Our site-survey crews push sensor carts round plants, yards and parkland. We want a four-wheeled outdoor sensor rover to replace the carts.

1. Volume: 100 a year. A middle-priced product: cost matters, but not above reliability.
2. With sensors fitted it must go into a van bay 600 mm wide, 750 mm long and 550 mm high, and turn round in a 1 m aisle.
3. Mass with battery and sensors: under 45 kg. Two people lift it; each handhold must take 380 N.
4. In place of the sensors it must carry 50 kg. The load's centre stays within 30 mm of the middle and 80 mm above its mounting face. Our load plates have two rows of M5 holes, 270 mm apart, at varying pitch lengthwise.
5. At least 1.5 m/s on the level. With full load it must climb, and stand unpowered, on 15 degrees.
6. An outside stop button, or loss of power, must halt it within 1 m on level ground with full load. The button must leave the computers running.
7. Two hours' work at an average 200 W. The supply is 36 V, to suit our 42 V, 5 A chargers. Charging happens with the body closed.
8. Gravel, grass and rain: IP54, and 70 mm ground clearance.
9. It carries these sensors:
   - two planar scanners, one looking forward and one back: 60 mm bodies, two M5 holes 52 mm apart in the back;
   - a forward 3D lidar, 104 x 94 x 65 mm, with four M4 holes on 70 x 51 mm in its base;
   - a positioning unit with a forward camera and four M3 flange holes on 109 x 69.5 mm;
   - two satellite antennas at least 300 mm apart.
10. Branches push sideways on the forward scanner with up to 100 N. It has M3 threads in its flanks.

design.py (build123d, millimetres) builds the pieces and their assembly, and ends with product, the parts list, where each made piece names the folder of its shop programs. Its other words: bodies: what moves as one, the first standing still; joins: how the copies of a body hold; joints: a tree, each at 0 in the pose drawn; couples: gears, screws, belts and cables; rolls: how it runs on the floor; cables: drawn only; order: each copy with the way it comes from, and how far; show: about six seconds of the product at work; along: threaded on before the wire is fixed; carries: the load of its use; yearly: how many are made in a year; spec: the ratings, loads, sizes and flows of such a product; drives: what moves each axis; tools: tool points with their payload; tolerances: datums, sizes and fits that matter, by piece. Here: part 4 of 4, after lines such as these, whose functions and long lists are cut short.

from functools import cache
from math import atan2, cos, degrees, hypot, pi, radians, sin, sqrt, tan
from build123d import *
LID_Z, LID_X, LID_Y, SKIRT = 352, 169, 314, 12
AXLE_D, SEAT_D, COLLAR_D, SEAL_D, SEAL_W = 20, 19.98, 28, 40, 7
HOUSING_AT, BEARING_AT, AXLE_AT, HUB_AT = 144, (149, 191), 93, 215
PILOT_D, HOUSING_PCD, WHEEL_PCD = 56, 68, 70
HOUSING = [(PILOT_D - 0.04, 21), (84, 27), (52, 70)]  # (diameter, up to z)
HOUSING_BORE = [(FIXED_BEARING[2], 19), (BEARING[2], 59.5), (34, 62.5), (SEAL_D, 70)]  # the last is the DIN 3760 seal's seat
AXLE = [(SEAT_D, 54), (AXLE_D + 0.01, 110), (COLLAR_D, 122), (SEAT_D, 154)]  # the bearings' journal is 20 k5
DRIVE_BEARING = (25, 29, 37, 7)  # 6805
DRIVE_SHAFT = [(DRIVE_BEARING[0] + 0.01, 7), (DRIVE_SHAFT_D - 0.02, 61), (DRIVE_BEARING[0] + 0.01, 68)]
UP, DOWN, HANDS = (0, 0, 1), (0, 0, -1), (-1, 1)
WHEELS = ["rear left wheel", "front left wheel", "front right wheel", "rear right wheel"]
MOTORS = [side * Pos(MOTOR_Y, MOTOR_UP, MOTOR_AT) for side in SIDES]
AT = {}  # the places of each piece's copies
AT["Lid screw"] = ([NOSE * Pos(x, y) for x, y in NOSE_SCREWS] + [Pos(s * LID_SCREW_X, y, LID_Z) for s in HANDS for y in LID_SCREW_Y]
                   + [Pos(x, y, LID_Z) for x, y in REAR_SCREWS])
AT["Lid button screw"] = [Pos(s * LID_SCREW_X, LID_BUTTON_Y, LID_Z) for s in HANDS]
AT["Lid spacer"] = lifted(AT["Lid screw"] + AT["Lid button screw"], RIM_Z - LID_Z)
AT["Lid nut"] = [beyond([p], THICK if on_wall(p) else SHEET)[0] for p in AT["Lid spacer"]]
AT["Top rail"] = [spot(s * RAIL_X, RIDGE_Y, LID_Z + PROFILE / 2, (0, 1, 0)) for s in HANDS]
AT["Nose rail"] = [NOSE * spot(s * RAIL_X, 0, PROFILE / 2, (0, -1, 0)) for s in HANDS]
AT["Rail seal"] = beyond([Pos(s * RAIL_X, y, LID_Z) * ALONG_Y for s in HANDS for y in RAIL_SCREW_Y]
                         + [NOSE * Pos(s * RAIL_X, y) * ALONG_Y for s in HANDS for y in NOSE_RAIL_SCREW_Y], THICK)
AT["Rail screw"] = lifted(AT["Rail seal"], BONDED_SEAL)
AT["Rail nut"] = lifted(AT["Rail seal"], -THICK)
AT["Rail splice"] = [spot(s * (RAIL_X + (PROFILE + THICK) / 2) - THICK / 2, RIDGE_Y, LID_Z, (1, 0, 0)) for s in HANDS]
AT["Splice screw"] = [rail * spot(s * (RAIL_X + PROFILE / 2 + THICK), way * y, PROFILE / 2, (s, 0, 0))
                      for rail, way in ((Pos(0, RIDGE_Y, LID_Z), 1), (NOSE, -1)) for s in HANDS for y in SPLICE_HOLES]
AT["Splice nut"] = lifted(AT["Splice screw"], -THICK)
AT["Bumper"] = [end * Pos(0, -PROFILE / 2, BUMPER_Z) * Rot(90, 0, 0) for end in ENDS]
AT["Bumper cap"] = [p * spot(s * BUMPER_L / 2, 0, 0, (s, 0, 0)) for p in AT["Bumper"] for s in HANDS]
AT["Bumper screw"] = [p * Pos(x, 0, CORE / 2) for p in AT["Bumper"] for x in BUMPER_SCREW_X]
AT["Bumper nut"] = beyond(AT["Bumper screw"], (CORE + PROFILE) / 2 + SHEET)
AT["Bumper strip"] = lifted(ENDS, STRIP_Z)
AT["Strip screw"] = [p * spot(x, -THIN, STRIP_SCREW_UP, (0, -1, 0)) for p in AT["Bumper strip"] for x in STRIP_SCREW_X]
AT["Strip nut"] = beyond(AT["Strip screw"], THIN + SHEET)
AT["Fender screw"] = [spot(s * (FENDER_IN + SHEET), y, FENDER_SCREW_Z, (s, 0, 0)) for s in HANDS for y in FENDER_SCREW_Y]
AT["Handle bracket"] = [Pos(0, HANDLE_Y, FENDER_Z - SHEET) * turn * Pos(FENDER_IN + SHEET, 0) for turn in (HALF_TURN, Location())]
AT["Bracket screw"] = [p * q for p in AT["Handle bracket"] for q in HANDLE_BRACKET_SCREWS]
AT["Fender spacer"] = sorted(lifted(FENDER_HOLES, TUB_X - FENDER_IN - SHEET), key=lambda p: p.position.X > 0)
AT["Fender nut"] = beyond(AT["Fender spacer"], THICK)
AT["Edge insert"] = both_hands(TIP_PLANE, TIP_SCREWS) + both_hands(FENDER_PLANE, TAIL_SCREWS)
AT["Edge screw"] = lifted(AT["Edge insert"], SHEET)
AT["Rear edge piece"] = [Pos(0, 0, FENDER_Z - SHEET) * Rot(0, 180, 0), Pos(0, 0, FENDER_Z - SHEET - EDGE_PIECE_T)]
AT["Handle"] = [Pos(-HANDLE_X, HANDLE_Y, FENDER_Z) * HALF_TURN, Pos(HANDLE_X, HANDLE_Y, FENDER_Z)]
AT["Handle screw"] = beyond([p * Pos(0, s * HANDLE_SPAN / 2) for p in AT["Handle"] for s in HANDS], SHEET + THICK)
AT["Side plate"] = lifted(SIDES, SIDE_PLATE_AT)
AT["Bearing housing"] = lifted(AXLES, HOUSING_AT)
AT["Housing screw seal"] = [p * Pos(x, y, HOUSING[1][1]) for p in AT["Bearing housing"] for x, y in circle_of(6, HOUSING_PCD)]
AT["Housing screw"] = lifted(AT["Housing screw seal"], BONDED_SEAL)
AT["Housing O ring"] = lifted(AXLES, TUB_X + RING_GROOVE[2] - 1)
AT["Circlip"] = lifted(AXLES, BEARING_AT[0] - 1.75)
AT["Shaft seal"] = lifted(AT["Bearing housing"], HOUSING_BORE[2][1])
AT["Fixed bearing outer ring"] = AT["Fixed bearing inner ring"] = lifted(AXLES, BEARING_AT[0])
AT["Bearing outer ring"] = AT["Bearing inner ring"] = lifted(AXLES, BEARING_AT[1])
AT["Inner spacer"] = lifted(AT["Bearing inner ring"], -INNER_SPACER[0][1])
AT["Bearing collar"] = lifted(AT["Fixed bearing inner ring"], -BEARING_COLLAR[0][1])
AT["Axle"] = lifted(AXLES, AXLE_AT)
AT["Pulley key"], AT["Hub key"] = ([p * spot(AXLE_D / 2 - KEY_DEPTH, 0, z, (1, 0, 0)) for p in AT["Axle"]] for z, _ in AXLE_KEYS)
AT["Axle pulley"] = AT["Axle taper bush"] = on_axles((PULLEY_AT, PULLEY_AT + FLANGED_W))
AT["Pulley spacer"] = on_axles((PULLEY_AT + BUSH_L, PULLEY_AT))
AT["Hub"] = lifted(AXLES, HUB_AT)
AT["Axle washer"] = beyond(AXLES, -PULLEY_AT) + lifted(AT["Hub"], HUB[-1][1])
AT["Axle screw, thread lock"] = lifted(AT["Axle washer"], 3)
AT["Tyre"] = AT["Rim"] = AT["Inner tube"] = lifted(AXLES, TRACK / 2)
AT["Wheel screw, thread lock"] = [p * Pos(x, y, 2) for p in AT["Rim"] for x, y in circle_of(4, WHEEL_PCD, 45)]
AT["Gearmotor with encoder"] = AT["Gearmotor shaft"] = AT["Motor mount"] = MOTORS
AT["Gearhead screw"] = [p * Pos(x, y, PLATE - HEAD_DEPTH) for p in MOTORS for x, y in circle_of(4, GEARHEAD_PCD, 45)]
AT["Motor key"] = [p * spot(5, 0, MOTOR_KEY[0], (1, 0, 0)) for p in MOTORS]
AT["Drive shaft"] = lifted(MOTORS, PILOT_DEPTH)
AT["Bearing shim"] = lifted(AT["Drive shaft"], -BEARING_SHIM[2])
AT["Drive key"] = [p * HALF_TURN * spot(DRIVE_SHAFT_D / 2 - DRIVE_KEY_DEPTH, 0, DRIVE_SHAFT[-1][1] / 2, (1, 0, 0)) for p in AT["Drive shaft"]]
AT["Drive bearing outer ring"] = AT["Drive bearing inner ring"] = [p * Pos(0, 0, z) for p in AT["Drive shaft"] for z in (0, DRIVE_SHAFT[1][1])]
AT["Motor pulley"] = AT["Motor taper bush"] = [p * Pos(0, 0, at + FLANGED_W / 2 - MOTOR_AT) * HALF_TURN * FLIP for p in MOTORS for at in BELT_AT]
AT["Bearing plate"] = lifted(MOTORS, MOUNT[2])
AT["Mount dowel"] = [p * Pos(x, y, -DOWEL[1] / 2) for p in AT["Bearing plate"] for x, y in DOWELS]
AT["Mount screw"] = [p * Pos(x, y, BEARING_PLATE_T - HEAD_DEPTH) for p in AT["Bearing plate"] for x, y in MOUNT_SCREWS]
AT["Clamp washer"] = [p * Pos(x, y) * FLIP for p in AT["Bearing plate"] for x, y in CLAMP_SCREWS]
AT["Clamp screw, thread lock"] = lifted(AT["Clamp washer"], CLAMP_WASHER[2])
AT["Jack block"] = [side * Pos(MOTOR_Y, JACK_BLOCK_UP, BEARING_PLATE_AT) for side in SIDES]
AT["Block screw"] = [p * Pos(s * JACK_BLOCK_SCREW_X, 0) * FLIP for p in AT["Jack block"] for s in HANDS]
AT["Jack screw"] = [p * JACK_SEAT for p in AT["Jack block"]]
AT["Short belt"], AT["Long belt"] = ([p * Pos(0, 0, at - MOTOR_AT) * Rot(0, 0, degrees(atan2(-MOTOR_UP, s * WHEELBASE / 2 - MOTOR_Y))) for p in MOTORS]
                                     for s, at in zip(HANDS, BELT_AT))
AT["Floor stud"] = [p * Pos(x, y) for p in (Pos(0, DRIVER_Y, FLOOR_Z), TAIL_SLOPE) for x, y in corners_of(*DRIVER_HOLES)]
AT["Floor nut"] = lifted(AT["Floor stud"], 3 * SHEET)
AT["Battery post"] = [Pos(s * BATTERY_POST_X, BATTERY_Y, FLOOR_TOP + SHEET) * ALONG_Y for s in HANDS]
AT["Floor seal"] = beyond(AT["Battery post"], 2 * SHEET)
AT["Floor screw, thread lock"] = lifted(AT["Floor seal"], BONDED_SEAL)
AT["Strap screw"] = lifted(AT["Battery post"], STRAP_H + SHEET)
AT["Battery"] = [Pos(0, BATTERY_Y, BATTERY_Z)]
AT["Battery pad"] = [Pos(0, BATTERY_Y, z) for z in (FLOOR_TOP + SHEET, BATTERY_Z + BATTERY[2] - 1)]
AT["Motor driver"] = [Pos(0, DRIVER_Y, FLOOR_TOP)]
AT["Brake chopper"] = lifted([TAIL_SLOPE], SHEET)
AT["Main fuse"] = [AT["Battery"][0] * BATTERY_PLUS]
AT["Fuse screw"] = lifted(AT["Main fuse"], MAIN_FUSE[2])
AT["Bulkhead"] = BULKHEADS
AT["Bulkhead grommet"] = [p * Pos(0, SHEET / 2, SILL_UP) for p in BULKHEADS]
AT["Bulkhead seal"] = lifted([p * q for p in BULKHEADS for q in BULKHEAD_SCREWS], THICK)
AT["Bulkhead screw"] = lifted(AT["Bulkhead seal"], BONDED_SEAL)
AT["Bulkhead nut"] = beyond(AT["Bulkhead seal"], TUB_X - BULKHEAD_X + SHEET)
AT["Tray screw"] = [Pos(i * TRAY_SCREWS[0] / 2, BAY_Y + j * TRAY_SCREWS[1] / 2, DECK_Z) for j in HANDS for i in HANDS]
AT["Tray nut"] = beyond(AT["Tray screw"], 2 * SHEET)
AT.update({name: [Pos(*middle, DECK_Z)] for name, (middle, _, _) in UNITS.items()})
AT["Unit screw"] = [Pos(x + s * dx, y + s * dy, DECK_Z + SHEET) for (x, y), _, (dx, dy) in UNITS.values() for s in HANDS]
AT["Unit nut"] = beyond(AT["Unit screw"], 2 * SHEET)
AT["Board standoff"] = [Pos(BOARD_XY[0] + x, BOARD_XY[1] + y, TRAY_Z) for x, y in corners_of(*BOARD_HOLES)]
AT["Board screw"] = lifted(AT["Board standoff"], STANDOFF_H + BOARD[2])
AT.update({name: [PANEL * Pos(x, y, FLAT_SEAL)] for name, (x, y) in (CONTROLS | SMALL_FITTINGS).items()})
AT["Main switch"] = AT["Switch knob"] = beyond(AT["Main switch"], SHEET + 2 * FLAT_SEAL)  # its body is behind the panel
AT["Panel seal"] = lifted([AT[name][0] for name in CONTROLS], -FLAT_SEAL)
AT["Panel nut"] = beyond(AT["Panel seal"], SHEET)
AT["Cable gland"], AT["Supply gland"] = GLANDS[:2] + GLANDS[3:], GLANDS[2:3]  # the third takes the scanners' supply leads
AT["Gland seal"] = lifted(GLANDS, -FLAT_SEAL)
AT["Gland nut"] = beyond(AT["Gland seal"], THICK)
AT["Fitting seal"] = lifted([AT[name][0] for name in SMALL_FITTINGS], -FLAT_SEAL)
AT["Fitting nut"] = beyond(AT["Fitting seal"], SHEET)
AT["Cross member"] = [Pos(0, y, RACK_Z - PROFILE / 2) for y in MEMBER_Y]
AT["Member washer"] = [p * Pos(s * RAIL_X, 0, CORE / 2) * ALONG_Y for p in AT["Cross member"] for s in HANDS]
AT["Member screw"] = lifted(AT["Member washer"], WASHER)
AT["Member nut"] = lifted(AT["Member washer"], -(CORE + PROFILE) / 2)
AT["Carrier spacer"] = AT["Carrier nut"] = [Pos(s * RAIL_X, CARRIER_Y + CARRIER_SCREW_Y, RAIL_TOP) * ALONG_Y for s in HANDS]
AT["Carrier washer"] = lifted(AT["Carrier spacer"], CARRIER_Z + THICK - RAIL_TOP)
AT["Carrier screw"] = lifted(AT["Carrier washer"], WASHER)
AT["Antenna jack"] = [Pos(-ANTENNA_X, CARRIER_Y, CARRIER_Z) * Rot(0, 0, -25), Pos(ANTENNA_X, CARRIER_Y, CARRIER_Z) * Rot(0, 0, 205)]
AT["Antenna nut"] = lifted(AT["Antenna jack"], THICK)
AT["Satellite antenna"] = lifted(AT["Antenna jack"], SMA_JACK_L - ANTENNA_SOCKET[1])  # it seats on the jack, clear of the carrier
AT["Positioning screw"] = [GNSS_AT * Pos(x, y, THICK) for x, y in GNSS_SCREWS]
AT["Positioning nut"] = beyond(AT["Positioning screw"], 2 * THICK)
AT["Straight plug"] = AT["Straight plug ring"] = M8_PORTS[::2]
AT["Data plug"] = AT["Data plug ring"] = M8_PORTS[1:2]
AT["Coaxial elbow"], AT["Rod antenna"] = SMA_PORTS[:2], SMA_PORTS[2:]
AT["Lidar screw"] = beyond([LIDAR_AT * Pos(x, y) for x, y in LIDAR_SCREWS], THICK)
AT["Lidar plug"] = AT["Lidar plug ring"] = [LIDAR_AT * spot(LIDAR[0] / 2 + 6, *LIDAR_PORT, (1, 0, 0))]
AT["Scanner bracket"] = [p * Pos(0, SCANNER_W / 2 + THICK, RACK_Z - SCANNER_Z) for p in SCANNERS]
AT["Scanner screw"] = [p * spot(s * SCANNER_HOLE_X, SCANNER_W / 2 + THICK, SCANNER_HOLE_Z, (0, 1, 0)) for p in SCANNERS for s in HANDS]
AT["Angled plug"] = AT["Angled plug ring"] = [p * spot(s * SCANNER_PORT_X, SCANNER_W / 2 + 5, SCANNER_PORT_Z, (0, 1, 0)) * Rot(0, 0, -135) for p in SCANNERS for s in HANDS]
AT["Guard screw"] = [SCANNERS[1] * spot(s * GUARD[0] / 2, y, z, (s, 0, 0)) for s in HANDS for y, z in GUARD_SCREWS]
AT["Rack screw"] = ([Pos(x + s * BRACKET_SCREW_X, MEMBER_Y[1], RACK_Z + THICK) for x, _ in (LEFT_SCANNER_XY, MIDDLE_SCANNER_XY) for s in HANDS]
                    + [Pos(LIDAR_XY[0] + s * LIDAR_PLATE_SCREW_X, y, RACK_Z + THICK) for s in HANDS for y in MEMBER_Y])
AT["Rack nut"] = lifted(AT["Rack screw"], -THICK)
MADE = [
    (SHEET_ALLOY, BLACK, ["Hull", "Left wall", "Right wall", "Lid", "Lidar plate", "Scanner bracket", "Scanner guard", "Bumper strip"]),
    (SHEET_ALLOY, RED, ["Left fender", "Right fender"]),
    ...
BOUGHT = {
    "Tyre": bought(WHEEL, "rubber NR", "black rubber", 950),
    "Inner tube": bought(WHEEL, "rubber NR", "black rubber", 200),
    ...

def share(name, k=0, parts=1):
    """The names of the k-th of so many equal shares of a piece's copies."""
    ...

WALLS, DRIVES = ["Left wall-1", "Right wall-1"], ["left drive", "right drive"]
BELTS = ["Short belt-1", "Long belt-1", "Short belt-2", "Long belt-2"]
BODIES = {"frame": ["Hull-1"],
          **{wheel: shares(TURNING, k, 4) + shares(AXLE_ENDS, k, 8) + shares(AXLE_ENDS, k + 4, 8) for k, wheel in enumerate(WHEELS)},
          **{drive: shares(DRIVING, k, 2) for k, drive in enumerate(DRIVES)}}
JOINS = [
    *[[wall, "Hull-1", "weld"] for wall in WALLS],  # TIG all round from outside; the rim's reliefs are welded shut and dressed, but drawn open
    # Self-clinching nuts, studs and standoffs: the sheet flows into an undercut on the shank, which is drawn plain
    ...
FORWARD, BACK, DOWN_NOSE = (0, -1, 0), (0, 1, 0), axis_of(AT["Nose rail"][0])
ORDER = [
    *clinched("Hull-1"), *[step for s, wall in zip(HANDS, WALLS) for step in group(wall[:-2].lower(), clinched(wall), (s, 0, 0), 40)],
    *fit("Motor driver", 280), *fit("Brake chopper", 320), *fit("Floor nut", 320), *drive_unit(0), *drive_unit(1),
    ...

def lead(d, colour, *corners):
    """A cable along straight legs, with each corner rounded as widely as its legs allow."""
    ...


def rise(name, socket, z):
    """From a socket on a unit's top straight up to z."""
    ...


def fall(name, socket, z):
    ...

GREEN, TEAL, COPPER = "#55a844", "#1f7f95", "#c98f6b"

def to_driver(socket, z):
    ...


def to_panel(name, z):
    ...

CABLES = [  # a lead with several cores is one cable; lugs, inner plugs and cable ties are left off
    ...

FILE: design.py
    lead(4, "black", *rise("Power board", "computer", 306), *fall("Computer", "power", 306)),
    lead(4, "black", *rise("Power board", "router", 304), (-51, 88, 304), *fall("Router", "power", 304)),
    lead(4, "black", *rise("Power board", "coil", 318), *fall("Contactor", "coil", 318)),
    lead(3, "black", *rise("Power board", "coil", 304), *fall("Precharge unit", "control", 304)),
    lead(4, "grey", *rise("Power board", "serial", 317), *fall("Computer", "serial", 317)),
    lead(4, "yellow", *rise("Power board", "stop", 314), *to_panel("Stop button", 314)),
    lead(3, "grey", *rise("Power board", "reset", 311), *to_panel("Reset button", 310)),
    lead(3, "grey", *rise("Power board", "enable", 300), *to_driver("enable", 300)),
    lead(4, "grey", *rise("Computer", "can", 307), *to_driver("can", 300)),
    lead(4, "grey", *rise("Computer", "usb", 313), *fall("Inertial sensor", "usb", 313)),
    lead(5, GREEN, *rise("Computer", "lan", 310), *fall("Router", "lan", 310)),
    lead(3, "black", *rise("Router", "antenna", 324), *to_panel("Radio antenna", 305)),
]

product = {
    "name": "Four-wheeled outdoor sensor rover, skid-steer mobile robot",
    "yearly": 100,
    "pieces": {**{name: {"folder": name.lower().replace(" ", "_"), "material": material, "finish": finish} for material, finish, names in MADE for name in names}, **BOUGHT},
    "bodies": BODIES,
    "joins": JOINS,
    "joints": [{"name": name, "type": "hinge", "on": "frame", "moves": name, "at": list(place.position), "axis": [1, 0, 0]}
               for name, place in zip(DRIVES + WHEELS, MOTORS + AT["Rim"])],
    "couples": [{"follows": wheel, "drive": DRIVES[k // 2], "between": [f"Axle pulley-{k + 1}", f"Motor pulley-{k + 1}"], "belt": BELTS[k]} for k, wheel in enumerate(WHEELS)],
    # 480 W at 3300 rpm is 1.39 N m; through 30:1 at 94% that gives 39 N m and 110 rpm, 1.75 m/s on the 304 mm tyres.
    "drives": [{"joint": drive, "by": [f"Gearmotor with encoder-{k + 1}", f"Gearmotor shaft-{k + 1}"], "rated": 39, "peak": 60, "speed": 660, "brake": True}
               for k, drive in enumerate(DRIVES)],
    "rolls": {"along": FORWARD, "wheels": [[wheel, f"Tyre-{k + 1}"] for k, wheel in enumerate(WHEELS)], "driven_by": "front right wheel"},
    # The driver ramps at 3 m/s2 at most, and at 1 on 15 degrees; the payload's centre lies within 30 mm of the middle and 80 mm of the rails' top, where it tips at 4.1 m/s2.
    # A full payload is bolted to the two rails in the rack's place; its point is given on the lid
    "tools": [{"on": "Lid-1", "at": [0, 0, LID_Z], "payload_kg": 50}],
    "carries": [{"on": share("Top rail"), "newtons": 500}],
    "order": ORDER,

    "tolerances": {"Axle": {"features": [{"at": [AXLE[1][0] / 2, 0, BEARING_AT[1] - AXLE_AT], "size": [-0.008, 0.001]}]},  # 20 k5
                   "Drive shaft": {"features": [{"at": [0, d / 2, z - 3], "size": [-0.008, 0.001]} for d, z in DRIVE_SHAFT[::2]]},  # 25 k5
                   "Bearing plate": {"features": [{"at": [DRIVE_BEARING[2] / 2, 0, DRIVE_BEARING[3] / 2], "size": [-0.025, 0]}]},  # 37 M7
                   "Bearing housing": {"datums": [[0, HOUSING_PCD / 2, HOUSING[0][1]], [0, HOUSING[0][0] / 2, HOUSING[0][1] / 2]],
                                       "features": [*[{"at": [d / 2, 0, z - 6], "size": [-0.018, 0.007]} for d, z in HOUSING_BORE[:2]],  # K7
                                                    {"at": [SEAL_D / 2, 0, HOUSING[-1][1] - 4], "size": "H8"}]}},
    # 36 V rail: battery, 40 A fuse on its terminal, main switch, contactor, motor driver and back, all 6 mm2; 2 x 15 A rated, 2 x 25 A peak.
    #   A 5 A fuse behind the main switch guards the 1.5 mm2 leads to the converter and the precharge unit.
    #   The chopper on the driver's terminals takes what a full or cold pack refuses: 22 A from 44 V. Its thermal switch slows the driver.
    # Charging: 42 V 5 A from the socket, through a 7.5 A fuse in the plus core, to the battery's protection board.
    # 12 V rail: converter, 8 A, by a 10 A plug to the power board, whose fuses feed computer (1.7 A), router (0.6 A), the four sensors (2.6 A),
    #   the contactor's coil (0.25 A) and the brakes (2 x 0.5 A). 3.3 V rail: the board's own regulator, 10 mA, for its watchdog.
    # Each motor: one phase cable (3 x 2.5 mm2) and one Hall and encoder cable to its channel of the driver, one brake cable to the board.
    # Stop button: one contact breaks the supply of coil, precharge and brakes, the other the driver's enable line. The springs then brake
    #   with 24 N m a side, as after a watchdog trip or with power off: with the payload it stops in 0.6 m, but may tip, and stands on 20 degrees.
    # Reset button: if the mirror contact shows the contactor open, the board precharges for 0.5 s (1.9 A), closes it and lifts the brakes.
    # Computer: CAN to the driver, serial to the board, USB to the inertial sensor and the positioning unit, network to the box lidar
    #   and to the router, which serves both scanners and the positioning unit.
    "cables": CABLES,
    "show": [{"move": dict.fromkeys(DRIVES, turn), "seconds": seconds} for turn, seconds in ((270, 2.2), (-90, 2.6), (0, 1.2))],
    # Mass: 32 kg of base and 4 kg of rack, an estimate
    "spec": {"size": [540, 660, 478], "grams": 36000, "volts": 36, "watts": 200, "run_hours": 2, "ip": 54, "use": "vehicle, outdoor",
             "loads": [*[{"on": handle, "newtons": 380, "way": UP} for handle in share("Handle")], *[{"joint": drive, "newton_metres": 60} for drive in DRIVES]]},
}
